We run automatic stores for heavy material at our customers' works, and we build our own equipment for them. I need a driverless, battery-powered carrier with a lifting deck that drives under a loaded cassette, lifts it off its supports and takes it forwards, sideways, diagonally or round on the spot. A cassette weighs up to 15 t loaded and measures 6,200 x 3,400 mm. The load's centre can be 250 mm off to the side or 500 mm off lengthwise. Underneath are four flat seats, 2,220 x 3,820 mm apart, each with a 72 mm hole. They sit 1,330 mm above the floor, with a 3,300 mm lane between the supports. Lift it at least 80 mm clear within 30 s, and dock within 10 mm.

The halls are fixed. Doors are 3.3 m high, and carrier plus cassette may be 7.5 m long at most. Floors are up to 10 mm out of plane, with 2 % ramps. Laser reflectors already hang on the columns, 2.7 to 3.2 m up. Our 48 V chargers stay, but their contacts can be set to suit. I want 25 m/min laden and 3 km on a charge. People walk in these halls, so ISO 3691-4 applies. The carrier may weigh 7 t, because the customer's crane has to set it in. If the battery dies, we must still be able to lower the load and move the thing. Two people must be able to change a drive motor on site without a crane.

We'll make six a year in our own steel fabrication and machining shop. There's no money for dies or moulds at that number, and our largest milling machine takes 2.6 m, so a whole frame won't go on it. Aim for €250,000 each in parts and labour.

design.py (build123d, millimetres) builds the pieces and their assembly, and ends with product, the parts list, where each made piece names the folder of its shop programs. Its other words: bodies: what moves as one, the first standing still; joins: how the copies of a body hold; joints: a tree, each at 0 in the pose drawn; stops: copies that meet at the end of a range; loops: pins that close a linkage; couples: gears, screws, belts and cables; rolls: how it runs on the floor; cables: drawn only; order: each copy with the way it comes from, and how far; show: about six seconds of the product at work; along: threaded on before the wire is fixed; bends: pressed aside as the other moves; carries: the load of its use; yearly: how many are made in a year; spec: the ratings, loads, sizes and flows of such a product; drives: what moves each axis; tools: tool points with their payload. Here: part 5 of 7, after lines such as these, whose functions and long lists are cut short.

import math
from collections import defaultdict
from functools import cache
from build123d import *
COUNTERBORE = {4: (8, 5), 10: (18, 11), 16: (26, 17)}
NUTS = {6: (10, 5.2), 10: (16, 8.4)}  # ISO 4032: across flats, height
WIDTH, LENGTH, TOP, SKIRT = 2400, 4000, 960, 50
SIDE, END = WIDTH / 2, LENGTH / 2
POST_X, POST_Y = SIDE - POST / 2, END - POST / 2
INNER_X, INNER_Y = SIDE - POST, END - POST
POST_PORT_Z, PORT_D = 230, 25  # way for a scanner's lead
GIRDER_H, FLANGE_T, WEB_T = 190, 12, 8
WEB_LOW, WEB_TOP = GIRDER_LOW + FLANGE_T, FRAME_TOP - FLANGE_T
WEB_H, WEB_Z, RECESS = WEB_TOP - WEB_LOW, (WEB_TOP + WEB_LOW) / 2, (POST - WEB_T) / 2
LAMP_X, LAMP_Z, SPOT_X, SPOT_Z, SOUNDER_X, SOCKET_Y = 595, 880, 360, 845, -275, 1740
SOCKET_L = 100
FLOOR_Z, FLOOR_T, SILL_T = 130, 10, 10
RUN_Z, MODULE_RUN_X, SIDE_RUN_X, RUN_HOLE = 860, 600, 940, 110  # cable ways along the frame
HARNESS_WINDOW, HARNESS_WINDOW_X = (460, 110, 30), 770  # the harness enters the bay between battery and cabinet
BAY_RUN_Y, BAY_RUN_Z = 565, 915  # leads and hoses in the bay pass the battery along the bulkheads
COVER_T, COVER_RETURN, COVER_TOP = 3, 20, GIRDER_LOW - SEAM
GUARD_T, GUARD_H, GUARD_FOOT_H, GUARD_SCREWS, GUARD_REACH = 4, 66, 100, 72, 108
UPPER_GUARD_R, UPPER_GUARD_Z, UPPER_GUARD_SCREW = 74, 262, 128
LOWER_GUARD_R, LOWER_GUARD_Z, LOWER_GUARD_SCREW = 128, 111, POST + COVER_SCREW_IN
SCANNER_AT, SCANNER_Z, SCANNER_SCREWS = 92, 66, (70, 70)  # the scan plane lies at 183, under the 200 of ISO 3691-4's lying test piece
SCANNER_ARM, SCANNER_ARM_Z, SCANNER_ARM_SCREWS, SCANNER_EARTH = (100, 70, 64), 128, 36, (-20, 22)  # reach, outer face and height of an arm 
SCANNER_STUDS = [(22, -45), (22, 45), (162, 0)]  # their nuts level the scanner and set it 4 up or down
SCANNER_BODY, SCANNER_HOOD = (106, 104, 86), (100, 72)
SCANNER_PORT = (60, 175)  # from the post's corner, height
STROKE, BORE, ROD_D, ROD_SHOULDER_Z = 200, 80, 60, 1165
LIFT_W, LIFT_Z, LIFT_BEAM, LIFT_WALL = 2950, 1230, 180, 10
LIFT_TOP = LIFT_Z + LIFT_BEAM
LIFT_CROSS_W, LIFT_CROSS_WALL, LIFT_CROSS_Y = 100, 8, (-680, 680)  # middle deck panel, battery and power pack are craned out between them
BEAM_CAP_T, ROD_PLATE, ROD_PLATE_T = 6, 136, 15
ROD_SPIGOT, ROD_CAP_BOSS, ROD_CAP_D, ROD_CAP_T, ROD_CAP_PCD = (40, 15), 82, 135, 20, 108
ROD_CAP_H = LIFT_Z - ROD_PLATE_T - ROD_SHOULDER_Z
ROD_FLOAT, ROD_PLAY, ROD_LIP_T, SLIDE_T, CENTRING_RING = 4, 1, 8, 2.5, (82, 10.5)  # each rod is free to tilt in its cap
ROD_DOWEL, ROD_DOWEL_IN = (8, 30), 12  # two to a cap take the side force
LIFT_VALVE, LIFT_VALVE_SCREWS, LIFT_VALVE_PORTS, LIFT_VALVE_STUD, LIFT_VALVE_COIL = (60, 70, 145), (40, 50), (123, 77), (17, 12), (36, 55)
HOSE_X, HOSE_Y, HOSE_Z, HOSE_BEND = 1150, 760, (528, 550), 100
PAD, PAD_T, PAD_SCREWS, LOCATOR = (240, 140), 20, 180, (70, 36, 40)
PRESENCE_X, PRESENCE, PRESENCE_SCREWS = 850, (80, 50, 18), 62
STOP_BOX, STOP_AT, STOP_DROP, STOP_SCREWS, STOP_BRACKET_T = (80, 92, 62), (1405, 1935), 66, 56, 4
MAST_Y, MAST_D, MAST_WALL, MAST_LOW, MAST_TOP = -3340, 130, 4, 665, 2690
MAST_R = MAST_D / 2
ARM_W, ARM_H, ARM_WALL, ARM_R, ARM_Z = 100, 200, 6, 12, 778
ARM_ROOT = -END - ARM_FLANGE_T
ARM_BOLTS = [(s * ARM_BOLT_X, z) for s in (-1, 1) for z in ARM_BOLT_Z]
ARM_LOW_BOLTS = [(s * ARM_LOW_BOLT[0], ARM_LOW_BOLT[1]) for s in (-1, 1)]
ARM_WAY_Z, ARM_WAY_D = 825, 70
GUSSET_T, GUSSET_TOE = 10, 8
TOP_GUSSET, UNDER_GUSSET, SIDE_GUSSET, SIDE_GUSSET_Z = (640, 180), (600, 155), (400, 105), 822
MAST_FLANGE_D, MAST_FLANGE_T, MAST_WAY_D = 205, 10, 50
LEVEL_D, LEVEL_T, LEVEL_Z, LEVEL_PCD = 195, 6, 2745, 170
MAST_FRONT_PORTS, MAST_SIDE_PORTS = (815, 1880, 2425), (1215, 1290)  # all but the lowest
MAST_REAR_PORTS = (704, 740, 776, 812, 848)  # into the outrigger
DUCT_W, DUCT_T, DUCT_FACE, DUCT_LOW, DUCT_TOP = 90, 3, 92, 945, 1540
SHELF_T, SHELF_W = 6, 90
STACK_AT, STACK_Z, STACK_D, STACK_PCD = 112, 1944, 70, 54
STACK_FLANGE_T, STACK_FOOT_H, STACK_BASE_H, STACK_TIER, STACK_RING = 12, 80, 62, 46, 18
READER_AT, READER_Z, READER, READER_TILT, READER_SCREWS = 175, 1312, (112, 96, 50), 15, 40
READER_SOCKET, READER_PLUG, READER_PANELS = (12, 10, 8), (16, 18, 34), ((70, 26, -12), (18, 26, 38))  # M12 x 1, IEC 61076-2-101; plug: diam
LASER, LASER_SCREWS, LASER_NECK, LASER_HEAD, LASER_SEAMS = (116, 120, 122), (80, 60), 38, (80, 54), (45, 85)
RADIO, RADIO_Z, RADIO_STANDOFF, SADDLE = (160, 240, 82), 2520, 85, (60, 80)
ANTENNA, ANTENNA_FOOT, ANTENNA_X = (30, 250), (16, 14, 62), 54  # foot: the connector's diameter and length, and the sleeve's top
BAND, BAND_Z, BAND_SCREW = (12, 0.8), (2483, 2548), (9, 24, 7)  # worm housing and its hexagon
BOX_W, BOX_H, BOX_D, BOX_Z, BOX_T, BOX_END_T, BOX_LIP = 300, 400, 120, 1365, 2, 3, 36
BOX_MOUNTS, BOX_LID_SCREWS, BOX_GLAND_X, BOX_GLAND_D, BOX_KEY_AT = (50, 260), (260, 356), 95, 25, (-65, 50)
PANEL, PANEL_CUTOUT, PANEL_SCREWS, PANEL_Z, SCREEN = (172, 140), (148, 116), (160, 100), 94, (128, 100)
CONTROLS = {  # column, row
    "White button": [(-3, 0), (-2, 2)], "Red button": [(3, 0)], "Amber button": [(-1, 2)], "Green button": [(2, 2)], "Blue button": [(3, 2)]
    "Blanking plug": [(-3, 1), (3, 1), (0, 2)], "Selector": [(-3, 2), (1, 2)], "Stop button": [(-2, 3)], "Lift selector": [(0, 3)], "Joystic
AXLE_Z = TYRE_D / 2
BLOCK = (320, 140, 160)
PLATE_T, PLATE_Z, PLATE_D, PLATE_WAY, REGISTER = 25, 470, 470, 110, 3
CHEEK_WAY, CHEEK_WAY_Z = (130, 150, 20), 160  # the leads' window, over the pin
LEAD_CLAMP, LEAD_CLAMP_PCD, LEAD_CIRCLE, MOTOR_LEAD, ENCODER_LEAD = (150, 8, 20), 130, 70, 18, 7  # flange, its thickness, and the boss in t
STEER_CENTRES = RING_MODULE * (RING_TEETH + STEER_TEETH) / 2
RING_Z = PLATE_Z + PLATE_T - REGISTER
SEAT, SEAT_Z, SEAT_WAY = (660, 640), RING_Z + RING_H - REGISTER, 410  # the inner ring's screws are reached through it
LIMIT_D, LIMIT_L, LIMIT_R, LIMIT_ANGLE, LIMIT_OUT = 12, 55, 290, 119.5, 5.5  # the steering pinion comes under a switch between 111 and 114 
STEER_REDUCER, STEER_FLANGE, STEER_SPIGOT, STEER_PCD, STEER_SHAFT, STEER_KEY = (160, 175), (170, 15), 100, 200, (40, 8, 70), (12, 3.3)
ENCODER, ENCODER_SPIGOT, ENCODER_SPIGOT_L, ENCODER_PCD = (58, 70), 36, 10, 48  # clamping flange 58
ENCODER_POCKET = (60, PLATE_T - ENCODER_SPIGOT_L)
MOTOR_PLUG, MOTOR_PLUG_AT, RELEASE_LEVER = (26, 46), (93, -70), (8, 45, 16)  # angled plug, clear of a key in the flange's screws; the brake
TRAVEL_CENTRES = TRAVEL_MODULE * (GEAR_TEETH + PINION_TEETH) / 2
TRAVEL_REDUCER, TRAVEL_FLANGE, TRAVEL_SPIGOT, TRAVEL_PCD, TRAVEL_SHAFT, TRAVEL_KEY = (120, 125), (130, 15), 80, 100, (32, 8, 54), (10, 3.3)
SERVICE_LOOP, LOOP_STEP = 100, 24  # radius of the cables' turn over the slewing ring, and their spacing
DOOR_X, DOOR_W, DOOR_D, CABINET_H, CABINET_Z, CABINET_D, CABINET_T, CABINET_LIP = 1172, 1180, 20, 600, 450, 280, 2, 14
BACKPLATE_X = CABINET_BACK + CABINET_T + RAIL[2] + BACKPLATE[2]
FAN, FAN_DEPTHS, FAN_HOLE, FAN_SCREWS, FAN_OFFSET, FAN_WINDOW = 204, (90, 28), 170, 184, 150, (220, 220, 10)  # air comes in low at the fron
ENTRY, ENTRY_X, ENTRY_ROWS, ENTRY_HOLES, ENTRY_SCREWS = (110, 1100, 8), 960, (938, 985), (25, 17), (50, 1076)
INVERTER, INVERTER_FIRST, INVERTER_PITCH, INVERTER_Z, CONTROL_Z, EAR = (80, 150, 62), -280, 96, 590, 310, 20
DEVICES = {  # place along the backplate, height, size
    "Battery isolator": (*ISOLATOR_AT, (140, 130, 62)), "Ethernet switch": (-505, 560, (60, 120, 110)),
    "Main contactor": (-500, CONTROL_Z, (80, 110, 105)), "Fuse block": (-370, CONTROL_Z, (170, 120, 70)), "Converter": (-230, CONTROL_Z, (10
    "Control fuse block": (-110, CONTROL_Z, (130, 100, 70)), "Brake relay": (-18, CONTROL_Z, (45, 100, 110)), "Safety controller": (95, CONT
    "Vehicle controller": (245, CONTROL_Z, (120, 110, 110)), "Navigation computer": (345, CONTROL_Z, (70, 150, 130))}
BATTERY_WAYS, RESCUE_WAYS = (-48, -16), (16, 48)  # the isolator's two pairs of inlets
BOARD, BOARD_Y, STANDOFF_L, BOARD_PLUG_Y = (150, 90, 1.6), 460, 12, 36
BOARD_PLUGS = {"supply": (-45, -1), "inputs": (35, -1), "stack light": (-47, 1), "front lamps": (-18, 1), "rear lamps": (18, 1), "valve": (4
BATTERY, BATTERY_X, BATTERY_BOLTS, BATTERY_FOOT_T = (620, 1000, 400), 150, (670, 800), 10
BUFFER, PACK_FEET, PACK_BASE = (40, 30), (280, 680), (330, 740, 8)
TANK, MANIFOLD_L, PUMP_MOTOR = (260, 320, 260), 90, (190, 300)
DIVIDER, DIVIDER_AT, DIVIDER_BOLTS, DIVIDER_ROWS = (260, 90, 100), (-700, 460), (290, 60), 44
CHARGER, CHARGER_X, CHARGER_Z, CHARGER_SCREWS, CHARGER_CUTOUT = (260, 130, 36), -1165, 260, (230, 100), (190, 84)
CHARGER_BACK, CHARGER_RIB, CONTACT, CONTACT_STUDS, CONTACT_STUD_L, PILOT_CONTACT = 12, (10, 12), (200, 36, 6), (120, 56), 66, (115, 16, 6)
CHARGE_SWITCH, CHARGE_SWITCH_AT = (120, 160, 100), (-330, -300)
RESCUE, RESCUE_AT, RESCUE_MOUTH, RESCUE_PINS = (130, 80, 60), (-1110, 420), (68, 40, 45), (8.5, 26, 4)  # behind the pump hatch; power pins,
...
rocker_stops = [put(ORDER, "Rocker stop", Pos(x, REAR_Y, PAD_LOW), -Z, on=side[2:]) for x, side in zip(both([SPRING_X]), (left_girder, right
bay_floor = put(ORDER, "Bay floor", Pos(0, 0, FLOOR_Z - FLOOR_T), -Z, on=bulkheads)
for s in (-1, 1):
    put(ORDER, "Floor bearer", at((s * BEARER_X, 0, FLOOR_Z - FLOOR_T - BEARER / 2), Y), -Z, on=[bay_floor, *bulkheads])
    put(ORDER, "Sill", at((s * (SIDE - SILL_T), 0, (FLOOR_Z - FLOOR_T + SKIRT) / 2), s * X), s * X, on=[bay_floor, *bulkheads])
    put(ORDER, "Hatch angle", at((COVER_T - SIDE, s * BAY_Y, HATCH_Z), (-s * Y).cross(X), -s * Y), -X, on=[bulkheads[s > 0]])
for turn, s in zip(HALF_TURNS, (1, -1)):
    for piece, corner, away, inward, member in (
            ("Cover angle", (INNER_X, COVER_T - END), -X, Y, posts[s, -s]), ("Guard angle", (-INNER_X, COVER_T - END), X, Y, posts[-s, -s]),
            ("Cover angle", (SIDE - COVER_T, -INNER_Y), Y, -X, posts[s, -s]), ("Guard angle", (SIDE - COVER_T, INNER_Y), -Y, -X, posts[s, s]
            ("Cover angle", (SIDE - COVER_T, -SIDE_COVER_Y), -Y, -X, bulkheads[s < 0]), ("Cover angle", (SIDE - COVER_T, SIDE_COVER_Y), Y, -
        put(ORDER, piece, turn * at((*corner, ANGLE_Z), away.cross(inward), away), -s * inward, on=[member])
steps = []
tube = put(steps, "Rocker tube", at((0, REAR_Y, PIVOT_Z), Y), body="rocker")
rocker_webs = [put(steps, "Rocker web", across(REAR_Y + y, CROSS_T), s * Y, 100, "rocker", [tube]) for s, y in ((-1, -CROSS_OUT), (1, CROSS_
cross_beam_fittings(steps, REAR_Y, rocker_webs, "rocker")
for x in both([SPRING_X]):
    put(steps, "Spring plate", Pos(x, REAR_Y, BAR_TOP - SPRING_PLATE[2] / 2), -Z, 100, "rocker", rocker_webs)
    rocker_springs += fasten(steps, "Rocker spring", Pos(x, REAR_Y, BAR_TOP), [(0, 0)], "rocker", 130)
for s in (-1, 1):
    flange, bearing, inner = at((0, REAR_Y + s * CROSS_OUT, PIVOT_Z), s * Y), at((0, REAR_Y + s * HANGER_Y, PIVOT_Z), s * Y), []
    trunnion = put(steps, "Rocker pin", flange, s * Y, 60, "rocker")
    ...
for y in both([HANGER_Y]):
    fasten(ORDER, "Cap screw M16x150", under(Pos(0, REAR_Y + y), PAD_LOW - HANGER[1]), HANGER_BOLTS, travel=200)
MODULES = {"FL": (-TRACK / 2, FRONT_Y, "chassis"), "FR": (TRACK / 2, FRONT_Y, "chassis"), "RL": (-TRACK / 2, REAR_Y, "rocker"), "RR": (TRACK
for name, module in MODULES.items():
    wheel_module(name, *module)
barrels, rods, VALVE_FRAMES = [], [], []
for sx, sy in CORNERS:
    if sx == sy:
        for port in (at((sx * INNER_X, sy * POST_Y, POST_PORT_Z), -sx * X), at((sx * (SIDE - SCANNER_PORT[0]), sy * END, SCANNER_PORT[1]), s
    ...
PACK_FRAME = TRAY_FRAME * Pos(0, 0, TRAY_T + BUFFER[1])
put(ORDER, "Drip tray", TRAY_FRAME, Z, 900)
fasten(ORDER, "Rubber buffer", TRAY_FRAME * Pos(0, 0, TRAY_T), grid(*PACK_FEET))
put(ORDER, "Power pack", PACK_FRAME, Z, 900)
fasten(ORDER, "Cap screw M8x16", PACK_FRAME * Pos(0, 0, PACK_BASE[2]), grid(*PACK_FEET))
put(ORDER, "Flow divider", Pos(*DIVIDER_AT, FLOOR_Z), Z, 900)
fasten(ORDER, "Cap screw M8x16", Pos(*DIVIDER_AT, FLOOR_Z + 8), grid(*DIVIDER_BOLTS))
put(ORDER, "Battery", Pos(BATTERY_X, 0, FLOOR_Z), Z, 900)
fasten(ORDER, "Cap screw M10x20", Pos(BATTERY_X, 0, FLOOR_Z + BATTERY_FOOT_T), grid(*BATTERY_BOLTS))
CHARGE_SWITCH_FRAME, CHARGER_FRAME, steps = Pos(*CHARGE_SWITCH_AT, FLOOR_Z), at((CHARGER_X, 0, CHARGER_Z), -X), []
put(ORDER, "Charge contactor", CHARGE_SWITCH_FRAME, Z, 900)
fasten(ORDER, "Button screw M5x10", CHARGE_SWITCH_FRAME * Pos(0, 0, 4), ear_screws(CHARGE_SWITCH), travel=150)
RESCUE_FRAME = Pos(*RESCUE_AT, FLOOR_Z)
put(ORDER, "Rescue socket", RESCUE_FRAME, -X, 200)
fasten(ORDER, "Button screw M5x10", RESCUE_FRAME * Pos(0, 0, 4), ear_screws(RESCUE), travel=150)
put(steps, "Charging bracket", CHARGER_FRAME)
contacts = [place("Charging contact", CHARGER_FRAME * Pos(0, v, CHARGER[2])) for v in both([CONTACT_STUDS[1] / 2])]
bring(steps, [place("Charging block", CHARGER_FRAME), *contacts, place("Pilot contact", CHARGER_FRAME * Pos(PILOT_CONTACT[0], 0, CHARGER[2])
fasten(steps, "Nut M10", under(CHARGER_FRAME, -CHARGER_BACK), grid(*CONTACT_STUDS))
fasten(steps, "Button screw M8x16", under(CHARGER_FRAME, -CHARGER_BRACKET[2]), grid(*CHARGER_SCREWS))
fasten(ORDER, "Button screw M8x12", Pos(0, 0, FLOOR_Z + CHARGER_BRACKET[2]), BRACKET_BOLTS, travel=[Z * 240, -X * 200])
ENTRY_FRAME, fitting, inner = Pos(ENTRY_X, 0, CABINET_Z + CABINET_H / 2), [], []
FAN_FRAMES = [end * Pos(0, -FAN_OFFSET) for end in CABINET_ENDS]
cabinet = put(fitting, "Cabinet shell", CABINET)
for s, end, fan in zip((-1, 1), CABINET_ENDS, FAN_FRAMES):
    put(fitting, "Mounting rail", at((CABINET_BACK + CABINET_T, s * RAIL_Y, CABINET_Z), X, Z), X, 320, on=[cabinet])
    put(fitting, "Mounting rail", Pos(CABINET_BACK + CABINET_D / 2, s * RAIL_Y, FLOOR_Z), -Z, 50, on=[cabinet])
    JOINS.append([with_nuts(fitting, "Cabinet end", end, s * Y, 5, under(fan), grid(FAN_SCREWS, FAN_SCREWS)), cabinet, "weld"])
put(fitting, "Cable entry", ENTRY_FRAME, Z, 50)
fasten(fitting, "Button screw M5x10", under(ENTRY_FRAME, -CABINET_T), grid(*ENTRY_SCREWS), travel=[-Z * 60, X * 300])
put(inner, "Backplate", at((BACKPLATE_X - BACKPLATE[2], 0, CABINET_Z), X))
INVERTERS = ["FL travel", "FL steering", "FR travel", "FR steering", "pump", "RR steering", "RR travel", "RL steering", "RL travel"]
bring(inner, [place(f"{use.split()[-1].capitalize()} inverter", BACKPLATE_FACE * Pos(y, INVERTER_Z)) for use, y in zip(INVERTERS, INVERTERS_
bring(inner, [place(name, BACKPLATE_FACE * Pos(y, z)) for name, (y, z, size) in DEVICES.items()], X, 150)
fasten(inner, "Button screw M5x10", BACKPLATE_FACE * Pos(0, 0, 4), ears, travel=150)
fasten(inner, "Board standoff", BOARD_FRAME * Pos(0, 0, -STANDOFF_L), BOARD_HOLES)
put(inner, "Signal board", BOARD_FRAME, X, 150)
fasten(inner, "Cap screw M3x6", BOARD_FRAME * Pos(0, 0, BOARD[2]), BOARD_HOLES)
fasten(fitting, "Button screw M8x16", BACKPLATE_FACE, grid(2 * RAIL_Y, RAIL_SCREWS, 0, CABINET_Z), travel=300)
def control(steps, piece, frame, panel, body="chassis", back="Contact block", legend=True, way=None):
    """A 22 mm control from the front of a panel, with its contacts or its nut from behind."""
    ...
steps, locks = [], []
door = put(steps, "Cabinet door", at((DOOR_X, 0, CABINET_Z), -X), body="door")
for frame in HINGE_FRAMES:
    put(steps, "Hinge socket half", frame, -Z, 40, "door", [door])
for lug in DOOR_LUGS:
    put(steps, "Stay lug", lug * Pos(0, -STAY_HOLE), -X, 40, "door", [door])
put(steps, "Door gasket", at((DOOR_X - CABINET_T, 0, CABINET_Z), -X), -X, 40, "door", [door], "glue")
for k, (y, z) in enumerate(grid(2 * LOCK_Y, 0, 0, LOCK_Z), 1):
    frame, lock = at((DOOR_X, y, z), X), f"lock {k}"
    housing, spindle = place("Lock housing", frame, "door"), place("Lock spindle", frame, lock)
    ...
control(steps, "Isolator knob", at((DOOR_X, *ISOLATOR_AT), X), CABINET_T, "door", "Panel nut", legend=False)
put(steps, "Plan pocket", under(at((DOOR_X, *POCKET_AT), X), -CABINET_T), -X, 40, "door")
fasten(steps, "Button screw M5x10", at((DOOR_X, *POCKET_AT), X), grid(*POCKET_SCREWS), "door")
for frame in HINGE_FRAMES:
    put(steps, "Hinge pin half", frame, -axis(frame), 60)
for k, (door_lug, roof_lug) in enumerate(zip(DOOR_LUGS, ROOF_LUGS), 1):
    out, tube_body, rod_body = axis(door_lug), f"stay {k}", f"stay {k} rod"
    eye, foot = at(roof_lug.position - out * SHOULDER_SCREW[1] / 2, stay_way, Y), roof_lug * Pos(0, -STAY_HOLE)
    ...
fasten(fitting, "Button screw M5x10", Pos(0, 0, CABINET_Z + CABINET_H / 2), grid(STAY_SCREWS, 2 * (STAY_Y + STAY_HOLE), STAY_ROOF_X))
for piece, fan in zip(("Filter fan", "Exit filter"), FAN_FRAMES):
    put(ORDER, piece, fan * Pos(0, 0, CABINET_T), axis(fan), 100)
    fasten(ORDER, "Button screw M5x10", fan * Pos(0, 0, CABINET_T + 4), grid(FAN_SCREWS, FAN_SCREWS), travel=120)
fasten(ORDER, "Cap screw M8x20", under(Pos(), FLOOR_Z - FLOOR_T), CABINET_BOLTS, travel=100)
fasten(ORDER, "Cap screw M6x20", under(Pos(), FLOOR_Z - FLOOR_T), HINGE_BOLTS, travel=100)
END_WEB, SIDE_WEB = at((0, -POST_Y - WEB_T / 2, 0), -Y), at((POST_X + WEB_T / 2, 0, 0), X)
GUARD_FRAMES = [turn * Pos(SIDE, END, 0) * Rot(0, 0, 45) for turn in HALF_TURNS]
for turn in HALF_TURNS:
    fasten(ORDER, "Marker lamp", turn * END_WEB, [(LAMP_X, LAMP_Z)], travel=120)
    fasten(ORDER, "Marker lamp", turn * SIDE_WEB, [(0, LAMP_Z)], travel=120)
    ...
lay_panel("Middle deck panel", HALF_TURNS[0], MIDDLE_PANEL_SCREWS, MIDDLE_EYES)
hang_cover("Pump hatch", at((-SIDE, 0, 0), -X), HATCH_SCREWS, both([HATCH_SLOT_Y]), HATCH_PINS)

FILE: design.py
for corner, name in zip(GUARD_FRAMES, ("rear scanner", "front scanner")):
    steps, out = [], axis(corner, X)
    shelf_top, scanner, inner = SCANNER_ARM_Z - SCANNER_ARM[2] / 2, corner * Pos(SCANNER_AT, 0, SCANNER_Z), []
    shelf, arms = put(steps, "Scanner shelf", corner * Pos(0, 0, shelf_top - GUARD_T)), corner * Pos(0, 0, SCANNER_ARM_Z)
    for frame in (arms, under(arms)):
        put(steps, "Scanner arm", frame, Z, 50, on=[shelf])
    fasten(steps, "Button screw M6x10", arms * SCANNER_ARM_FACE.location, upright_points(SCANNER_ARM_FACE, [SCANNER_EARTH]))
    fasten(steps, "Hex bolt M6x45", corner * Pos(0, 0, shelf_top), SCANNER_STUDS)
    for z in (shelf_top - GUARD_T, SCANNER_Z + NUTS[6][1]):
        fasten(steps, "Nut M6", under(corner, z), SCANNER_STUDS)
    put(inner, "Scanner plate", corner * Pos(0, 0, SCANNER_Z - GUARD_T))
    bring(inner, [place("Scanner body", scanner), place("Scanner hood", scanner * Pos(0, 0, SCANNER_BODY[2]))], Z, 100)
    fasten(inner, "Button screw M5x10", under(scanner, -GUARD_T), grid(*SCANNER_SCREWS))
    offer(steps, f"{name} on its plate", inner, -Z, 200)
    fasten(steps, "Nut M6", under(corner, SCANNER_Z - GUARD_T), SCANNER_STUDS)
    offer(ORDER, name, steps, out)
    for face in guard_faces(0):
        fasten(ORDER, "Button screw M8x12", arms * face.offset(GUARD_T).location, grid(0, SCANNER_ARM_SCREWS, UPPER_GUARD_SCREW))
    put(ORDER, "Lower guard", corner * Pos(0, 0, LOWER_GUARD_Z), out, 400)
    put(ORDER, "Upper guard", corner * Pos(0, 0, UPPER_GUARD_Z), out, 400)
    for z, screw, sunk in ((LOWER_GUARD_Z, LOWER_GUARD_SCREW, COVER_T), (UPPER_GUARD_Z, UPPER_GUARD_SCREW, 0)):
        for face in guard_faces(sunk):
            fasten(ORDER, "Button screw M8x12", corner * Pos(0, 0, z) * face.offset(GUARD_T).location, grid(0, GUARD_SCREWS, screw))
put(ORDER, "Rear grommet", HALF_TURNS[1] * END_WEB * Pos(0, ARM_WAY_Z), Y, 120)

# Lift frame
LIFT_MID, steps = LIFT_Z + LIFT_BEAM / 2, []
ROD_SEATS = {  # cap, the ring in it, and their turn: the front left rod locates the frame, and each guide slides toward it
    (-1, -1): ("Rod cap", "Locating ring", 0), (-1, 1): ("Guide cap", "Guide shoe", 0), (1, -1): ("Guide cap", "Guide shoe", 90), (1, 1): ("Rod cap", "Centring ring", 0)}
ROD_TOPS, rod_caps, rod_plates = {(sx, sy): Pos(sx * POST_X, sy * POST_Y, ROD_SHOULDER_Z) * Rot(0, 0, ROD_SEATS[sx, sy][2]) for sx, sy in CORNERS}, [], []
for corner, top in ROD_TOPS.items():
    rod_caps.append(put(ORDER, ROD_SEATS[corner][0], top, Z, 40, "lift"))
    put(ORDER, "Rod head", top, Z, 60, "lift")
    fasten(ORDER, "Cap screw M12x40", top * Pos(0, 0, ROD_HEAD_END), [(0, 0)], "lift", 80)
    bring(ORDER, [place(f"Thrust {ring} ring", top * Pos(0, 0, ROD_HEAD_TOP), "lift") for ring in ("inner", "outer")], Z, 50)
    put(ORDER, ROD_SEATS[corner][1], top * Pos(0, 0, CENTRING_Z), Z, 30, "lift")
    put(ORDER, "Slide plate", top * Pos(0, 0, ROD_CAP_H - SLIDE_T), Z, 30, "lift")
side_beams = [put(steps, "Side lift beam", at(((LIFT_W - LIFT_BEAM) / 2, 0, LIFT_MID), Y), body="lift")]
cross_beams = [put(steps, "Cross lift beam", at((0, y, LIFT_MID), X), Z, 300, "lift", side_beams) for y in LIFT_CROSS_Y]
side_beams.append(put(steps, "Side lift beam", at(((LIFT_BEAM - LIFT_W) / 2, 0, LIFT_MID), Y), -X, 100, "lift", cross_beams))
end_beams = {sy: put(steps, piece, at((0, sy * POST_Y, LIFT_MID), X), sy * Y, 100, "lift", side_beams) for sy, piece in ((-1, "Front lift beam"), (1, "Rear lift beam"))}
STOP_FRAMES = [at((sx * STOP_AT[0], sy * STOP_AT[1], LIFT_Z - STOP_DROP), Vector(sx, sy, 0).normalized()) for sx, sy in CORNERS]
for (sx, sy), frame in zip(CORNERS, STOP_FRAMES):
    put(steps, "Beam cap", at((sx * (LIFT_W / 2 - BEAM_CAP_T), sy * POST_Y, LIFT_MID), sx * X), sx * X, 50, "lift", [end_beams[sy]])
    rod_plates.append(put(steps, "Rod plate", ROD_TOPS[sx, sy] * Pos(0, 0, ROD_CAP_H), -Z, 50, "lift", [end_beams[sy]]))
    put(steps, "Stop bracket", frame, -Z, 50, "lift", [end_beams[sy]])
pads = []
for (sx, sy), frame in zip(CORNERS, STOP_FRAMES):
    seat, front = Pos(sx * POST_X, sy * POST_Y, LIFT_TOP), frame * Pos(0, 0, STOP_BOX[2])
    pads.append(put(steps, "Cassette pad", seat, Z, 50, "lift"))
    fasten(steps, "Cap screw M10x20", seat * Pos(0, 0, PAD_T - COUNTERBORE[10][1]), grid(PAD_SCREWS, 0), "lift")
    put(steps, "Cassette locator", seat, Z, 50, "lift")
    fasten(steps, "Cap screw M10x50", seat * Pos(0, 0, LOCATOR_H - 20), [(0, 0)], "lift", 100)
    bring(steps, [place("Stop box", frame, "lift"), place("Stop collar", front, "lift"), place("Stop head", front * Pos(0, 0, 4), "lift")], axis(frame), 150)
    fasten(steps, "Button screw M5x16", under(frame, -STOP_BRACKET_T), grid(STOP_SCREWS, 0), "lift")
for x in both([PRESENCE_X]):
    put(steps, "Cassette sensor", Pos(x, POST_Y, LIFT_TOP), Z, 50, "lift")
    fasten(steps, "Cap screw M5x20", Pos(x, POST_Y, LIFT_TOP + PRESENCE[2] - 6), grid(PRESENCE_SCREWS, 0), "lift")
offer(ORDER, "lift frame", steps, Z, 100)
for top, *seat in zip(ROD_TOPS.values(), rod_caps, rod_plates):
    fasten(ORDER, "Rod bolt", under(top, ROD_CAP_H - ROD_CAP_T), circle_of(ROD_CAP_PCD, 4, 45), "lift")
    for point in ROD_DOWELS:
        put(ORDER, "Rod dowel", under(top * Pos(*point), ROD_CAP_H + ROD_DOWEL_IN), -Z, 60, "lift", seat, "press")

# Outrigger and mast
MAST, BOX, steps = Pos(0, MAST_Y, 0), at((0, MAST_Y - DUCT_FACE, BOX_Z), -Y), []
ARM = at((0, ARM_ROOT, ARM_Z), Z, -Y)
arm = put(steps, "Outrigger arm", ARM)
arm_flange = put(steps, "Outrigger flange", at((0, -END, 0), -Y), Y, 50, on=[arm])
mast = put(steps, "Mast", MAST, -Y, 100, on=[arm])
put(steps, "Top gusset", at((-GUSSET_T / 2, MAST_Y + MAST_R, ARM_Z + ARM_H / 2), X), X, 250, on=[arm, mast])
put(steps, "Under gusset", at((-GUSSET_T / 2, ARM_ROOT, ARM_Z - ARM_H / 2), X, -Y), -Z, 200, on=[arm, arm_flange])
for s in (-1, 1):
    put(steps, "Side gusset", at((s * ARM_W / 2, ARM_ROOT, SIDE_GUSSET_Z - s * GUSSET_T / 2), s * Z, -Y), s * X, 200, on=[arm, arm_flange])
put(steps, "Mast flange", MAST * Pos(0, 0, MAST_TOP), Z, 50, on=[mast])
DUCT = at((0, MAST_Y - DUCT_FACE, 0), -Y)
JOINS.append([with_nuts(steps, "Box duct", DUCT, -Y, 6, under(DUCT * Pos(0, BOX_Z), -DUCT_T), grid(*BOX_MOUNTS)), mast, "weld"])
put(steps, "Light shelf", at((0, MAST_Y, STACK_Z - SHELF_T), Z, -Y), -Y, 100, on=[mast])
put(steps, "Reader shelf", Pos(0, MAST_Y, READER_Z - SHELF_T), X, 200, on=[mast])
for way, heights in ((-Y, MAST_FRONT_PORTS), (X, MAST_SIDE_PORTS)):
    bring(steps, [place("Mast grommet", MAST * at(way * MAST_R + Z * z, way)) for z in heights], way, 20)
for z in reversed(MAST_REAR_PORTS):
    put(steps, "Mast grommet", MAST * at(Y * (MAST_R - MAST_WALL - 2) + Z * z, -Y), [-Y * 40, -Z * 250])
put(steps, "Mast plug", MAST * Pos(0, 0, MAST_LOW), -Z, 50, on=[mast], by="press")
fasten(steps, "Button screw M6x10", ARM * ARM_SCREW_FACE.location, [(0, 0)])

STACK = MAST * Pos(0, -STACK_AT, STACK_Z)
tiers = [STACK * Pos(0, 0, STACK_FOOT_H + STACK_BASE_H + k * (STACK_TIER + STACK_RING)) for k in range(3)]
lenses = [place(f"{colour} lens", tier) for colour, tier in zip(("Green", "Amber", "Red"), tiers)]
bring(steps, [place("Stack base", STACK), *lenses, *(place("Stack ring", tier * Pos(0, 0, STACK_TIER)) for tier in tiers)], -Y, 100)
fasten(steps, "Cap screw M4x16", under(STACK, -SHELF_T), circle_of(STACK_PCD, 4, 45))
READER_FRAME = MAST * Pos(READER_AT, 0, READER_Z)
READER_END = READER_FRAME * READER_BODY * Pos(READER[0] / 2 + READER_SOCKET[1], 0, 0)
put(steps, "Code reader", READER_FRAME, Z, 100)
fasten(steps, "Cap screw M5x16", under(READER_FRAME, -SHELF_T), grid(READER_SCREWS, 0))
put(steps, "Reader plug", READER_END, X, 30)

for x, y in LEVEL_STUDS:
    put(steps, "Hex bolt M10x80", under(MAST * Pos(x, y), MAST_TOP), [-Z * 100, Vector(x, y) * 3])
fasten(steps, "Nut M10", MAST * Pos(0, 0, LEVEL_Z - NUT_H), LEVEL_STUDS, travel=100)
LASER_FRAME, inner = MAST * Pos(0, 0, LEVEL_Z + LEVEL_T), []
put(inner, "Levelling plate", MAST * Pos(0, 0, LEVEL_Z))
bring(inner, [place("Laser housing", LASER_FRAME), place("Laser head", LASER_FRAME * Pos(0, 0, LASER[2]))], Z, 50)
fasten(inner, "Cap screw M6x16", under(LASER_FRAME, -LEVEL_T), grid(*LASER_SCREWS))
offer(steps, "laser", inner, Z, 60)
fasten(steps, "Nut M10", LASER_FRAME, LEVEL_STUDS, travel=100)

radio = place("Radio", at((0, MAST_Y, RADIO_Z), -Y))
bring(steps, [radio, *(place("Antenna", MAST * Pos(x, -RADIO_STANDOFF - 35, RADIO_Z + RADIO[1] / 2 + 22)) for x in both([ANTENNA_X]))], -Y, 150)
bands = [place("Band clamp", MAST * Pos(0, 0, z) * Rot(0, 0, 180)) for z in BAND_Z]
worms = [place("Band screw", MAST * at((MAST_R + BAND[1] + BAND_SCREW[0] / 2, 0, z), Y, X)) for z in BAND_Z]
steps.append({"put": bands, "in_place": "wound"})
bring(steps, worms, X, 30)
JOINS.extend([band, other, "clamp"] for band in bands for other in (mast, radio))

inner = []
box_shell = put(inner, "Box shell", BOX)
for piece, turn, way in zip(("Box top", "Box bottom"), HALF_TURNS, (Z, -Z)):
    lip = under(BOX * turn * Pos(0, BOX_LID_SCREWS[1] / 2), BOX_SHELL_D - BOX_END_T)
    JOINS.append([with_nuts(inner, piece, BOX * turn, way, 5, lip, grid(BOX_LID_SCREWS[0], 0)), box_shell, "weld"])
GLAND_FRAME = at((BOX_GLAND_X, MAST_Y - DUCT_FACE - BOX_D / 2, BOX_Z - BOX_H / 2), -Z)
put(inner, "Box gland", GLAND_FRAME, -Z, 30)
put(inner, "Gland nut", under(GLAND_FRAME, -BOX_END_T), [Z * 50, -Y * 100])
control(inner, "Key switch", BOX * BOX_SIDE.location * Pos(*BOX_KEY_AT), BOX_T, legend=False, way=[-X * 30, -Y * 100])
offer(steps, "operator box", inner, -Y, 100)
fasten(steps, "Button screw M6x10", BOX * Pos(0, 0, BOX_T), grid(*BOX_MOUNTS))
LID, inner = BOX * Pos(0, 0, BOX_D), []
put(inner, "Box lid", LID * Pos(0, 0, -BOX_END_T))
panel = [place(piece, LID * Pos(0, PANEL_Z)) for piece in ("Touch panel", "Touch screen")]
bring(inner, panel, -Y, 80)
JOINS.append([*panel, "glue"])
fasten(inner, "Cap screw M4x8", under(LID * Pos(0, PANEL_Z), -BOX_END_T), grid(*PANEL_SCREWS))
for piece in CONTROLS:
    for point in control_points(piece):
        plug = piece == "Blanking plug"
        control(inner, piece, LID * Pos(*point), BOX_END_T, back="Panel nut" if plug else "Contact block", legend=not plug)
offer(steps, "box lid", inner, -Y, 100)
fasten(steps, "Button screw M5x10", LID, grid(*BOX_LID_SCREWS))
offer(ORDER, "mast", steps, -Y, 100)
fasten(ORDER, "Hex bolt M12x35", at((0, ARM_ROOT, 0), -Y), ARM_BOLTS + ARM_LOW_BOLTS)


# ---------------------------------------------------------------- Cables and hoses
# 48 V, 400 A, 600 A for seconds: battery (400 A fuse, 120 mm2) > two-pole isolator, turned from the door > main contactor > fuse block, by laminated bar 24 x 10.
# Each of the nine inverters has a fused lead and a return of its own to the fuse block, 25 mm2.
# 48 V, 200 A: charging plate > two-pole charge contactor > battery (250 A fuse), 50 mm2. The station's 24 V on the pilot contact wakes the battery's management,
# which lets it on to the contactor's coil: the plate is dead until the station touches it, and a battery that has cut off still charges.
# 48 V, 160 A: a fused outside supply > rescue socket > the isolator's third position, 50 mm2; the socket's 24 V pins feed the control fuse block through a diode.
# So the vehicle drives and lowers its load with a flat battery or a dead converter. With a dead drive, the brakes' levers are latched open and it is towed.
# 24 V, 33 A: isolator's side of the contactor > 25 A fuse > converter > control fuse block, 6 mm2. From there a fused lead goes to each inverter's logic, the
# brake relay, safety controller (with scanners and holding valves), vehicle controller, computer, switch, signal board, fan, laser, radio, reader and touch panel.
# 24 V, 6 A: control fuse block > brake relay, two contacts in series > the brake inlets of the travel and steering inverters > twelve brakes. They have no other feed.
# Travel motors (8, 30 A, 75 A peak), their brakes and encoders: twin travel inverters, one hybrid torsion cable 4 x 6 mm2 each, in one free bend from the rocking
# axle to the lead clamp, and round a service loop over the slewing ring. Steering motors (4, 30 A), their brakes and encoders: steering inverters, the same way.
# Pump motor (75 A, 4 x 16 mm2) and its pressure sensor: pump inverter.
# Safety controller: the twelve motors' encoders (repeated by their inverters), steering encoders, limit switches, holding valves, cylinder switches and the cylinders'
# pressure sensors. It checks each steering encoder against its motor's, picks the scanners' fields by speed and direction, holds the drives' ramps to 0.5 m/s2, and
# weighs the load at each corner: one that lies off centre is set down again.
# Five stop buttons and two scanners: safety controller, two channels; it takes the torque off, drops the contactor and the brake relay, and shuts the holding valves.
# Eight brakes of 2.5 N m stop the laden vehicle at 0.66 m/s2: from 0.53 m/s in 0.3 m with 0.15 s of response, or 0.4 m down a slope of 2 %.
# The scanners' fields reach 0.7 m beyond vehicle and load. The lift moves only while both are clear: that guards the gap under the lift frame.
# Cassette sensors and the box's buttons: vehicle controller. Stack light, sounders, lowering valve and the lamps, each of the four sides on its own: signal board.
# Laser, radio, reader, touch panel, computer and both controllers: Ethernet switch. Drives: CAN.
# Oil, 12 L/min: pump > lowering valve > flow divider > holding valves > pistons, 80 bar under the rated load; the rod sides return through the
# divider's gallery. To lower, the valve crosses the two lines; without power, the hand pump or the screw on each holding valve lets the load down.
# Nothing but its own plugged leads passes over the battery.
# All but the 48 V leads have several cores; hose ends, cable ties and the edge strip in the frame's holes are left off
CABLES, FREE_ENTRIES, TAKEN = [], list(ENTRY_FRONT), defaultdict(int)
GREY, ORANGE, SHEATH, PLUS, LOW_VOLTS, EARTH = "grey plastic", "orange plastic", "black rubber", "red rubber", "blue plastic", "#7fc040 plastic"
PUMP_LEAD, BATTERY_LEAD, CHARGE_LEAD, INVERTER_LEAD, BUS_BAR = 24, 22, 16, 10, 10
SAFETY, VEHICLE, SWITCH, FUSES, CONTROL_FUSES = "Safety controller", "Vehicle controller", "Ethernet switch", "Fuse block", "Control fuse block"


def cable(d, finish, *points, bend=None, first=()):
    """Straight runs through the points, with bends between them; a body's name stands before the points that it carries. Before them it passes first: (body, point, way)."""
    body, spots = "chassis", []
    for p in points:
        if isinstance(p, str):
            body = p
        elif not spots or (Vector(p) - spots[-1][1]).length > 1:
            spots.append((body, Vector(p)))
    runs = [b[1] - a[1] for a, b in zip(spots, spots[1:])]
    through = [[body, numbers(p), numbers(way)] for body, p, way in (*first, (*spots[0], runs[0].normalized()))]
    for k, ((body, p), a, b) in enumerate(zip(spots[1:], runs, runs[1:])):
        back = min(bend or max(5 * d, 40), a.length * (0.47 if k else 0.9), b.length * (0.47 if k < len(runs) - 2 else 0.9))
        through += [[body, numbers(p + way * s * back), numbers(way)] for s, way in ((-1, a.normalized()), (1, b.normalized()))]
    CABLES.append({"d": d, "finish": finish, "through": [*through, [spots[-1][0], numbers(spots[-1][1]), numbers(runs[-1].normalized())]]})


def next_free(key):
    TAKEN[key] += 1
    return TAKEN[key] - 1


def socket(device, across=None, end=1, row=0):
    """A plug at the top of a device on the backplate, or at its bottom; unless its place is given, the next free one."""
    y, z, size = DEVICES.get(device) or (INVERTERS_Y[INVERTERS.index(device)], INVERTER_Z, INVERTER)
    if across is None:
        k = next_free((device, end))
        across, row = size[0] / 2 - 14 - 10 * (k // 2), (1, -1)[k % 2]
    return Vector(BACKPLATE_X + size[2] - 23 + 6 * row, y + across, z + end * (size[1] / 2 + 4))


def board_socket(name):
    across, edge = BOARD_PLUGS[name]
    return Vector(BACKPLATE_X + STANDOFF_L + BOARD[2], BOARD_Y + across, CONTROL_Z + edge * BOARD_PLUG_Y)


def into_cabinet(plug, x, z, side=0):
    """From a run along the vehicle at x and z, down through the cable entry to a plug; from the left it first crosses the shelf on that side of the bay."""
    over = []
    if side and x < BATTERY_X + BATTERY[0] / 2:
        k = next_free(side) % 7
        y, turn_x = side * (SIDE_COVER_Y + 24 + 20 * k), HARNESS_WINDOW_X + 10 - 20 * k
        over, x = [(x, y, z), (turn_x, y, z)], turn_x
    if plug.Z > CABINET_Z and plug.X < ENTRY_X:
        column, y = ENTRY_ROWS[0], plug.Y
        down = [plug]
    else:
        column, y = ENTRY_ROWS[1], min(FREE_ENTRIES, key=lambda free: abs(free - plug.Y))
        FREE_ENTRIES.remove(y)
        down = [(column, y, 700), (plug.X if plug.Z > CABINET_Z else column, plug.Y, max(450, plug.Z + 30)), plug]
    return [*over, (x, y, z), (column, y, z if abs(x - column) > 150 else RUN_Z - 70), *down]


def lane(x, k):
    """The k-th place in a cable way."""
    u, v = circle_of(64, 8, 22.5)[k]
    return x + u, RUN_Z + v


def inner_lane(side, k):
    """The k-th place beside the leads of a wheel module."""
    return side * (MODULE_RUN_X - 30), RUN_Z + 15 * (k - 1)


def travel_lead(name, base, s):
    """From the plug of the right or the left motor, one quarter turn through the cheek's window and up to the lead clamp."""
    mouth = base + Vector(s * (BLOCK[0] / 2 - TRAVEL_REDUCER[1] + MOTOR_PLUG_AT[1]), s * (TRAVEL_CENTRES - MOTOR_PLUG[1]), AXLE_Z + MOTOR_PLUG_AT[0])
    radius = TRAVEL_CENTRES - MOTOR_PLUG[1]
    return [(f"{name} axle", mouth, -s * Y), (f"{name} steering", mouth + (Z - s * Y) * radius, Z)]

for name, (x, y, carrier) in MODULES.items():
    base, sx, sy, yoke = Vector(x, y, 0), math.copysign(1, x), math.copysign(1, y), f"{name} steering"
    way_z, clamp_z, plug_r = AXLE_Z + CHEEK_WAY_Z + 20, RING_Z + LEAD_CLAMP[1], MOTOR_PLUG_AT[0]
    steer_z, sense_z = PLATE_Z - STEER_REDUCER[1] + MOTOR_PLUG_AT[1] + MOTOR_PLUG[1], PLATE_Z + ENCODER_POCKET[1] + 15 - ENCODER[1]
    leads = [  # finish, plug in the cabinet, way from a travel motor, or from a plug on the yoke
        (ORANGE, socket(f"{name} travel", 20), travel_lead(name, base, -1), []),
        (ORANGE, socket(f"{name} steering", -20), [], [(plug_r, STEER_CENTRES, steer_z), (plug_r, STEER_CENTRES, way_z), (60, 140, way_z)]),
        (ORANGE, socket(f"{name} travel", -20), travel_lead(name, base, 1), []),
        (GREY, socket(SAFETY), [], [(0, ENCODER[0] / 2 + 14 - STEER_CENTRES, sense_z), (0, -230, sense_z), (0, -150, way_z)])]
    for k, (((u, v), d), (finish, plug, first, start)) in enumerate(zip(LEAD_WAYS, leads)):
        run_z = RUN_Z + (k - 1.5) * LOOP_STEP
        own = [base + Vector(p) for p in (*start, (u, v, way_z if start else clamp_z), (u, v, run_z - 260))]
        service_loop = [base + Vector(i * sx * SERVICE_LOOP, j * sy * SERVICE_LOOP, run_z - drop) for i, j, drop in ((1, -1, 140), (1, 1, 70), (-1, 1, 0))]
        cable(d, finish, yoke, *own, "chassis", *service_loop, *into_cabinet(plug, service_loop[-1].X, run_z, sy), first=first)
    tops = sorted((base + Vector(u, v, SEAT_Z - LIMIT_OUT + LIMIT_L) for u, v in LIMIT_SWITCHES), key=lambda top: abs(top.X))
    run_x, run_z = inner_lane(sx, 0)
    cable(4, GREY, carrier, tops[0], tops[0] + Z * 50, tops[1] + Z * 50, tops[1])
    cable(5, GREY, carrier, tops[0], tops[0] + Z * 90, "chassis", (run_x, y - sy * 60, run_z), *into_cabinet(socket(SAFETY), run_x, run_z, sy))

for (sx, sy), stop, valve, section in zip(CORNERS, STOP_FRAMES, VALVE_FRAMES, (1.5, 0.5, -1.5, -0.5)):
    py, turn_y = sy * POST_Y, sy * (INNER_Y - 30)
    for d, row, along, z in zip((15, 13), (1, -1), LIFT_VALVE_PORTS, HOSE_Z):  # to the piston, and from the rod side
        port = Vector(DIVIDER_AT[0] + section * DIVIDER[0] / 4, DIVIDER_AT[1] + row * DIVIDER_ROWS / 2, FLOOR_Z + DIVIDER[2])
        stud = (valve * Pos(0, LIFT_VALVE[1] / 2 + LIFT_VALVE_STUD[1], along)).position
        out_x, high = (port.X, z) if sy > 0 else (port.X + 235, z + 85 + 25 * sx)  # those to the front pass between power pack and battery
        cable(d, SHEATH, port, (port.X, port.Y, high), (out_x, port.Y, high), (out_x, sy * HOSE_Y, z), (sx * HOSE_X, sy * HOSE_Y, z), (sx * HOSE_X, stud.Y - sy * 250, z),
              (stud.X, stud.Y, z), stud, bend=HOSE_BEND)
    run_x, run_z = lane(sx * SIDE_RUN_X, 2)
    coil = (valve * Pos(0, -LIFT_VALVE[1] / 2 - LIFT_VALVE_COIL[1], LIFT_VALVE_PORTS[0])).position
    cable(7, GREY, coil, coil - Z * 50, (run_x, turn_y, coil.Z - 50), (run_x, turn_y, run_z), *into_cabinet(socket(SAFETY), run_x, run_z, sy))
    run_x, run_z = lane(sx * SIDE_RUN_X, 4)
    cable(6, GREY, (sx * (POST_X + WEB_T / 2 - 16), sy * SOCKET_Y, LAMP_Z), (run_x, sy * SOCKET_Y, LAMP_Z), (run_x, sy * (SOCKET_Y - 120), run_z), *into_cabinet(socket(SAFETY), run_x, run_z, sy))
    gland, loop = [(stop * Pos(0, 10, z)).position for z in (-22, -130)], (sx * (SIDE + 160), sy * (SOCKET_Y - 40), LAMP_Z - 15)
    cable(6, GREY, "lift", *gland, "chassis", (sx * (SIDE + 80), sy * (SOCKET_Y + 20), LAMP_Z + 130), loop, (sx * (POST_X + WEB_T / 2 + SOCKET_L), sy * SOCKET_Y, LAMP_Z))
    if sx == sy:
        run_x, run_z = lane(sx * SIDE_RUN_X, 6)
        corner, hole_x, z = GUARD_FRAMES[sx < 0], sx * (SIDE - SCANNER_PORT[0]), SCANNER_PORT[1]
        back, arm_y, earth_z = SCANNER_AT - SCANNER_BODY[0] / 2, SCANNER_ARM[1], SCANNER_ARM_Z + SCANNER_EARTH[1]
        earth = [(back, 32, earth_z - 10), (back - 24, 32, earth_z - 10), (0, arm_y - 10, earth_z + 24), (SCANNER_EARTH[0], arm_y + 20, earth_z + 18), (SCANNER_EARTH[0], arm_y + 3, earth_z)]
        cable(3, EARTH, *((corner * Pos(p)).position for p in earth))
        cable(8, SHEATH, *((corner * Pos(u, 25, SCANNER_Z + 44)).position for u in (back, back - 31)), (hole_x, sy * (END + 34), z), (hole_x, py + sy * 30, z), (sx * (POST_X - 20), py, POST_PORT_Z),
              (run_x, py, POST_PORT_Z), (run_x, turn_y, POST_PORT_Z + 200), (run_x, turn_y, run_z), *into_cabinet(socket(SAFETY), run_x, run_z, sy))

for s in (1, -1):  # lamps and sounder of each end, one after the other
    inside = -s * (POST_Y + WEB_T / 2 - 16)
    stems = [Vector(s * x, inside, z) for x, z in ((SOUNDER_X, WEB_Z), (SPOT_X, SPOT_Z), (LAMP_X, LAMP_Z))]
    for a, b in zip(stems, stems[1:]):
        cable(6, GREY, a, a + Y * s * 50 + Z * 40, b + Y * s * 50 + Z * 20, b)
    run_x, run_z = inner_lane(s, 2)
    cable(6, GREY, stems[2], (run_x, inside + s * 120, run_z), *into_cabinet(board_socket("front lamps" if s > 0 else "rear lamps"), run_x, run_z, -s))
    side = Vector(s * (POST_X + WEB_T / 2 - 16), 0, LAMP_Z)
    run_x, run_z = lane(s * SIDE_RUN_X, 3)
    cable(5, GREY, side, (run_x, 0, LAMP_Z), (run_x, -s * 150, run_z), (run_x, inside + s * 130, run_z), stems[2] + Y * s * 60, stems[2])

sensors = [Vector(x, POST_Y + PRESENCE[1] / 2, LIFT_TOP + 9) for x in both([PRESENCE_X])]
cable(5, SHEATH, "lift", sensors[0], sensors[0] + Y * 30, sensors[1] + Y * 30, sensors[1])
run_x, run_z = inner_lane(1, 1)
cable(6, SHEATH, "lift", sensors[1], (PRESENCE_X, END + 30, LIFT_TOP + 9), (PRESENCE_X, END + 30, LIFT_Z), "chassis", (PRESENCE_X + 60, END + 110, TOP + 60), (PRESENCE_X, END + 30, WEB_LOW + 10),
      (0, END + 10, WEB_LOW + 10), (0, POST_Y + 50, ARM_WAY_Z), (0, INNER_Y - 20, ARM_WAY_Z), (run_x, INNER_Y - 50, run_z), *into_cabinet(socket(VEHICLE), run_x, run_z))

MAST_WAYS = [*(p for k in (4, 3, 1) for p in grid(10, 0, 0, MAST_REAR_PORTS[k])), *grid(8, 8, 0, MAST_REAR_PORTS[0]), (0, MAST_REAR_PORTS[2])]


def down_the_mast(d, k, start, plug):
    """Inside the mast from the last point of start, through the outrigger and the frame."""
    (u, v), (port_x, port_z), last = [*circle_of(50, 10), (0, 0)][k], MAST_WAYS[k], Vector(start[-1])
    cable(d, SHEATH, *start, (last.X, last.Y, port_z), (port_x, MAST_Y + 40, port_z), (port_x, MAST_Y + 150, port_z), (u, ARM_ROOT - 150, ARM_WAY_Z + v), (u, -INNER_Y, ARM_WAY_Z + v),
          (u, FRONT_Y - 280, RUN_Z + v), *into_cabinet(plug, u, RUN_Z + v, -1))


BOX_PORT, STACK_PORT, RADIO_PORT = MAST_FRONT_PORTS
behind = MAST_Y - DUCT_FACE
for d, s, device, (laser, radio, reader) in ((7, -1, SWITCH, (0, 1, 2)), (6, 1, CONTROL_FUSES, (6, 7, 8))):  # data, and supply
    x, y, z = 4 * s, MAST_Y + 4 * s, MAST_SIDE_PORTS[1]
    down_the_mast(d, laser, [(x, MAST_Y, LEVEL_Z + LEVEL_T - 14), (x, MAST_Y, MAST_TOP - 100), (x - 20, MAST_Y - 15, MAST_TOP - 250)], socket(device))
    down_the_mast(d, radio, [(x, MAST_Y - RADIO_STANDOFF, RADIO_PORT), (x, MAST_Y - 20, RADIO_PORT), (x + 24, MAST_Y - 15, RADIO_PORT - 150)], socket(device))
    plug, below = ((READER_END * Pos(READER_PLUG[1], x, -READER_PLUG[2] - drop)).position for drop in (0, 45))
    down_the_mast(d, reader, [plug, below, (MAST_R + 30, y, z), (15, y, z), (15, y - 5, z - 150)], socket(device))
earth = [MAST.position + Vector(*LEVEL_STUDS[k], MAST_TOP + MAST_FLANGE_T + 3) for k in (0, 1)]
cable(4, EARTH, earth[1], MAST.position + Vector(-40, -45, LEVEL_Z - 14), MAST.position + Vector(*grid(*LASER_SCREWS)[2], LEVEL_Z - 9))
cable(4, EARTH, earth[0], MAST.position + Vector(70, 0, LEVEL_Z - 25), MAST.position + Vector(*grid(*LASER_SCREWS)[2], LEVEL_Z - 9))
down_the_mast(8, 3, [(0, MAST_Y - STACK_AT, STACK_Z), (0, MAST_Y - STACK_AT, STACK_PORT), (0, MAST_Y - 25, STACK_PORT), (-5, MAST_Y - 25, STACK_PORT - 150)], board_socket("stack light"))
stop_block, joystick = ((LID * Pos(*control_points(name)[0], -BOX_END_T - 44)).position for name in ("Stop button", "Joystick"))
for d, k, start, x, up, device in ((9, 4, stop_block, -5, 0, SAFETY), (9, 5, joystick, 5, 0, VEHICLE), (6, 9, (LID * Pos(0, PANEL_Z - 30, -45)).position, 0, 6, CONTROL_FUSES)):
    down_the_mast(d, k, [start, start + Y * 30, (2 * x, behind - 30, BOX_Z + up), (2 * x, behind + 14, BOX_Z + up), (x, behind + 12, DUCT_LOW), (x, behind - 10, BOX_PORT + up),
                         (x, MAST_Y - 10, BOX_PORT + up)], socket(device))
contacts = sorted((p for name in CONTROLS if name not in ("Blanking plug", "Stop button") for p in control_points(name)), key=lambda p: (p[0], p[0] * p[1]))
contacts = [(LID * Pos(*p, -BOX_END_T - 44)).position for p in contacts]
for a, b in zip(contacts, contacts[1:]):
    cable(4, LOW_VOLTS, a, a + Y * 22, b + Y * 22, b)
key = (BOX * BOX_SIDE.location * Pos(*BOX_KEY_AT, -BOX_T - 44)).position
cable(4, LOW_VOLTS, key, key - X * 22, joystick + Y * 22, joystick)
gland, panel_plug = GLAND_FRAME.position, (LID * Pos(50, PANEL_Z - PANEL_CUTOUT[1] / 2 + 1, -30)).position
down_the_mast(16, 10, [panel_plug, panel_plug - Z * 20, (gland.X - 20, gland.Y + 30, BOX_Z - 40), (gland.X, gland.Y + 20, BOX_Z - 105), gland + Z * 60, (gland.X, gland.Y, 1060), (gland.X + 60, MAST_Y - 20, 1060),
                       (gland.X + 60, MAST_Y, MAST_SIDE_PORTS[0]), (0, MAST_Y, MAST_SIDE_PORTS[0]), (0, MAST_Y - 30, MAST_SIDE_PORTS[0] - 150)], socket(SWITCH))
cable(5, "steel", (15 - SIDE, 70 - END, SKIRT), (15 - SIDE, 70 - END, 25), (-20 - SIDE, 60 - END, 3), (-70 - SIDE, -10 - END, 3))  # the earthing chain drags on the floor; a braid

poles = [Vector(BATTERY_X + x, y, FLOOR_Z + BATTERY[2] + 25) for x, y in BATTERY_POLES]
for pole, d, finish, plug in zip(poles, (BATTERY_LEAD, BATTERY_LEAD, 6), (PLUS, SHEATH, GREY), (*(socket("Battery isolator", y) for y in BATTERY_WAYS), socket(VEHICLE))):
    cable(d, finish, pole, (pole.X, pole.Y, BAY_RUN_Z), *into_cabinet(plug, MODULE_RUN_X, BAY_RUN_Z))


def charge_plug(across, end):
    return (CHARGE_SWITCH_FRAME * Pos(across, end * (CHARGE_SWITCH[1] / 2 + 4), CHARGE_SWITCH[2] - 23)).position


def from_the_plate(d, finish, stud, plug):
    """Round the power pack's tray, to the charge contactor."""
    cable(d, finish, stud, (110 + CHARGER_X, stud.Y, stud.Z), (110 + CHARGER_X, -BAY_RUN_Y, stud.Z), (plug.X, -BAY_RUN_Y, stud.Z), (plug.X, plug.Y - 70, plug.Z), plug)


def round_the_battery(d, finish, start, plug, k):
    """Up from start, and along the rear bulkhead; in the k-th place."""
    z = BAY_RUN_Z - 11 * k
    cable(d, finish, *start, (start[-1].X, start[-1].Y, z), (start[-1].X, BAY_RUN_Y, z), (HARNESS_WINDOW_X - 50, BAY_RUN_Y, z), *into_cabinet(plug, HARNESS_WINDOW_X - 50, z))


for k, (finish, across) in enumerate(((PLUS, -35), (SHEATH, 35))):
    from_the_plate(CHARGE_LEAD, finish, (CHARGER_FRAME * Pos(*grid(*CONTACT_STUDS)[3 * k], CHARGER[2] - CONTACT_STUD_L)).position, charge_plug(across, -1))
from_the_plate(5, GREY, (CHARGER_FRAME * Pos(PILOT_CONTACT[0], 0, -CHARGER_BACK)).position, charge_plug(0, -1))
for k, (pole, d, finish, across) in enumerate(zip(poles[3:], (CHARGE_LEAD, CHARGE_LEAD, 6), (PLUS, SHEATH, GREY), (-35, 35, 12))):
    plug, z = charge_plug(across, 1), pole.Z + 160 - 40 * k
    cable(d, finish, plug, plug + Y * 80, (plug.X, plug.Y + 80, z), (pole.X, pole.Y, z), pole)
round_the_battery(6, GREY, [charge_plug(-8, 1), charge_plug(-8, 1) + Y * 120], socket(VEHICLE), 8)  # the contactor's mirror contact
pack = PACK_FRAME.position
motor_box, valve = pack + Vector(0, MANIFOLD_Y + PUMP_MOTOR[1] / 2, PACK_BASE[2] + TANK[2] / 2 + PUMP_MOTOR[0] / 2 + 35), pack + Vector(70, MANIFOLD_Y, TANK[2] + 70)
for d, finish, start, plug, k in ((PUMP_LEAD, ORANGE, motor_box, socket("pump", -20), 0), (7, GREY, valve - X * 140, socket("pump", 20), 6), (7, GREY, valve, board_socket("valve"), 7)):
    round_the_battery(d, finish, [start], plug, k)
rescue_plugs = [*(socket("Battery isolator", y) for y in RESCUE_WAYS), socket(CONTROL_FUSES)]
for d, finish, across, plug, k in zip((CHARGE_LEAD, CHARGE_LEAD, 8), (PLUS, SHEATH, LOW_VOLTS), (-24, 24, 0), rescue_plugs, (2, 4, 9)):
    start = RESCUE_FRAME.position + Vector(RESCUE[0] / 2, across, RESCUE[2] / 2)
    round_the_battery(d, finish, [start, start + X * (115 + across)], plug, k)
for s, x, z in ((1, -440, 80), (-1, -480, 160)):  # to the pistons, and to the rod sides
    outlet, inlet = pack + Vector(PUMP_MOTOR[0] / 2 + 10, MANIFOLD_Y, z), Vector(DIVIDER_AT[0] + DIVIDER[0] / 2, DIVIDER_AT[1] + s * DIVIDER_ROWS / 2, FLOOR_Z + 45)
    cable(18, SHEATH, outlet, (x, outlet.Y, outlet.Z), (x, inlet.Y, inlet.Z), inlet)


def link(d, finish, a, b, drop):
    """A lead in the cabinet, along the height drop; a long one bows out in front of the other plugs."""
    ends = [(p.X + 10 * (p.X < BACKPLATE_X + 20), p.Y, drop) for p in (a, b)]
    bow = [(BACKPLATE_X + 135, (a.Y + b.Y) / 2, drop)] * (abs(a.Y - b.Y) > 150)
    cable(d, finish, a, *([ends[0], *bow, ends[1]] if math.dist(*ends) > 2 * d else []), b)


link(BUS_BAR, PLUS, socket("Battery isolator", -30, -1), socket("Main contactor", -10), 402)
link(BUS_BAR, SHEATH, socket("Battery isolator", -5, -1), socket(FUSES, -68), 402)
link(BUS_BAR, PLUS, socket("Main contactor", -15, -1), socket(FUSES, -60, -1), 195)
link(7, PLUS, socket("Main contactor", 22, -1), socket(FUSES, 0, -1), 215)  # from the isolator's side of the contactor
link(7, PLUS, socket(FUSES, 60, -1), socket("Converter", -34, -1), 205)
link(7, SHEATH, socket(FUSES, 40, -1), socket("Converter", -20, -1), 190)
link(10, LOW_VOLTS, socket("Converter", 5, -1), socket(CONTROL_FUSES, -48, -1), 195)
for k, use in enumerate(INVERTERS):
    for finish, row, across, drop in ((PLUS, 1, -26, 418), (SHEATH, -1, -14, 406)):
        link(INVERTER_LEAD, finish, socket(FUSES, 14 * k - 44, 1, row), socket(use, across, -1), drop)
    link(6, LOW_VOLTS, socket(CONTROL_FUSES), socket(use, -3, -1, 1), 436)
braked, feed = [use for use in INVERTERS if use != "pump"], socket("Brake relay")
link(6, LOW_VOLTS, socket(CONTROL_FUSES), socket("Brake relay"), 410)
link(5, "yellow plastic", socket(SAFETY, end=-1), socket("Brake relay", end=-1), 225)  # both coils, and the feedback contact
for start, use in zip([feed, *(socket(use, 6, -1, -1) for use in braked)], braked):
    link(6, LOW_VOLTS, start, socket(use, -3, -1, -1), 470)
    link(7, "yellow plastic", socket(use, 6, -1, 1), socket(SAFETY), 452)  # its encoders
for d, finish, first, row, drop in ((5, "purple plastic", VEHICLE, -1, 476), (5, "yellow plastic", SAFETY, 1, 488)):  # CAN; safe torque off
    for start, use in zip([socket(first), *(socket(use, 27, -1, row) for use in INVERTERS)], INVERTERS):
        link(d, finish, start, socket(use, 17, -1, row), drop)
for k, plug in enumerate([board_socket("supply"), *(socket(device, end=-1) for device in ("Navigation computer", VEHICLE, SAFETY))]):
    link(7, LOW_VOLTS, socket(CONTROL_FUSES, end=-1), plug, 180 + 9 * k)
link(6, LOW_VOLTS, socket(SWITCH, end=-1), socket(CONTROL_FUSES), 446)
for k, device in enumerate(("Navigation computer", VEHICLE, SAFETY)):
    link(6, "green plastic", socket(SWITCH, end=-1), socket(device), 462 - 4 * k)
link(5, "yellow plastic", socket(SAFETY, end=-1), socket("Main contactor", 8, -1), 172)
link(7, GREY, socket(VEHICLE, end=-1), board_socket("inputs"), 218)
fan, plug = (FAN_FRAMES[0] * Pos(50, -50, CABINET_T + FAN_DEPTHS[0] - 4)).position, socket(CONTROL_FUSES, end=-1)
cable(5, LOW_VOLTS, fan, fan + Y * 140, (fan.X, fan.Y + 200, 205), (plug.X, plug.Y, 205), plug)

def copies(name, piece):
    return [where * piece for where in PLACES[name]]


if __name__ == "__main__":
    assembly = Compound(children=[
        *copies("Corner post", make_corner_post()),  # Corner post
        *copies("Scanner post", make_scanner_post()),  # Scanner post
        *copies("Post cap", make_post_cap()),  # Post cap
        *copies("Post foot", make_post_foot()),  # Post foot
        *copies("Towing lug", make_towing_lug()),  # Towing lug
        *copies("Side web", make_side_web()),  # Side web
        *copies("Side top flange", make_side_top_flange()),  # Side top flange
        *copies("Side bottom flange", make_side_bottom_flange()),  # Side bottom flange
        *copies("End web", make_end_web()),  # End web
        *copies("End top flange", make_end_top_flange()),  # End top flange
        *copies("End bottom flange", make_end_bottom_flange()),  # End bottom flange
        *copies("Girder rib", make_girder_rib()),  # Girder rib
        *copies("Outrigger pad", make_outrigger_pad()),  # Outrigger pad
        *copies("Outrigger packer", make_outrigger_packer()),  # Outrigger packer
        *copies("End upright", make_end_upright()),  # End upright
        *copies("Front cross web", make_front_cross_web()),  # Front cross web
        *copies("Rear cross web", make_rear_cross_web()),  # Rear cross web
        *copies("Rear cross flange", make_rear_cross_flange()),  # Rear cross flange
        *copies("Hanger pad", make_hanger_pad()),  # Hanger pad
        *copies("Bulkhead", make_bulkhead()),  # Bulkhead
        *copies("Bulkhead flange", make_bulkhead_flange()),  # Bulkhead flange
        *copies("Cable shelf", make_cable_shelf()),  # Cable shelf
        *copies("Diaphragm", make_diaphragm()),  # Diaphragm
        *copies("Module seat", make_module_seat()),  # Module seat
        *copies("Seat bar", make_seat_bar()),  # Seat bar
        *copies("Seat shim", make_seat_shim()),  # Seat shim
        *copies("Rocker hanger", make_rocker_hanger()),  # Rocker hanger
        *copies("Rocker stop", make_rocker_stop()),  # Rocker stop
        *copies("Rocker web", make_rocker_web()),  # Rocker web
        *copies("Rocker tube", make_rocker_tube()),  # Rocker tube
        *copies("Spring plate", make_spring_plate()),  # Spring plate
        *copies("Bay floor", make_bay_floor()),  # Bay floor
        *copies("Floor bearer", make_floor_bearer()),  # Floor bearer
        *copies("Sill", make_sill()),  # Sill
        *copies("Mounting rail", make_mounting_rail()),  # Mounting rail
        *copies("Cover angle", make_cover_angle()),  # Cover angle
        *copies("Guard angle", make_guard_angle()),  # Guard angle
        *copies("Hatch angle", make_hatch_angle()),  # Hatch angle
        *copies("Plain front cover", make_plain_front_cover()),  # Plain front cover
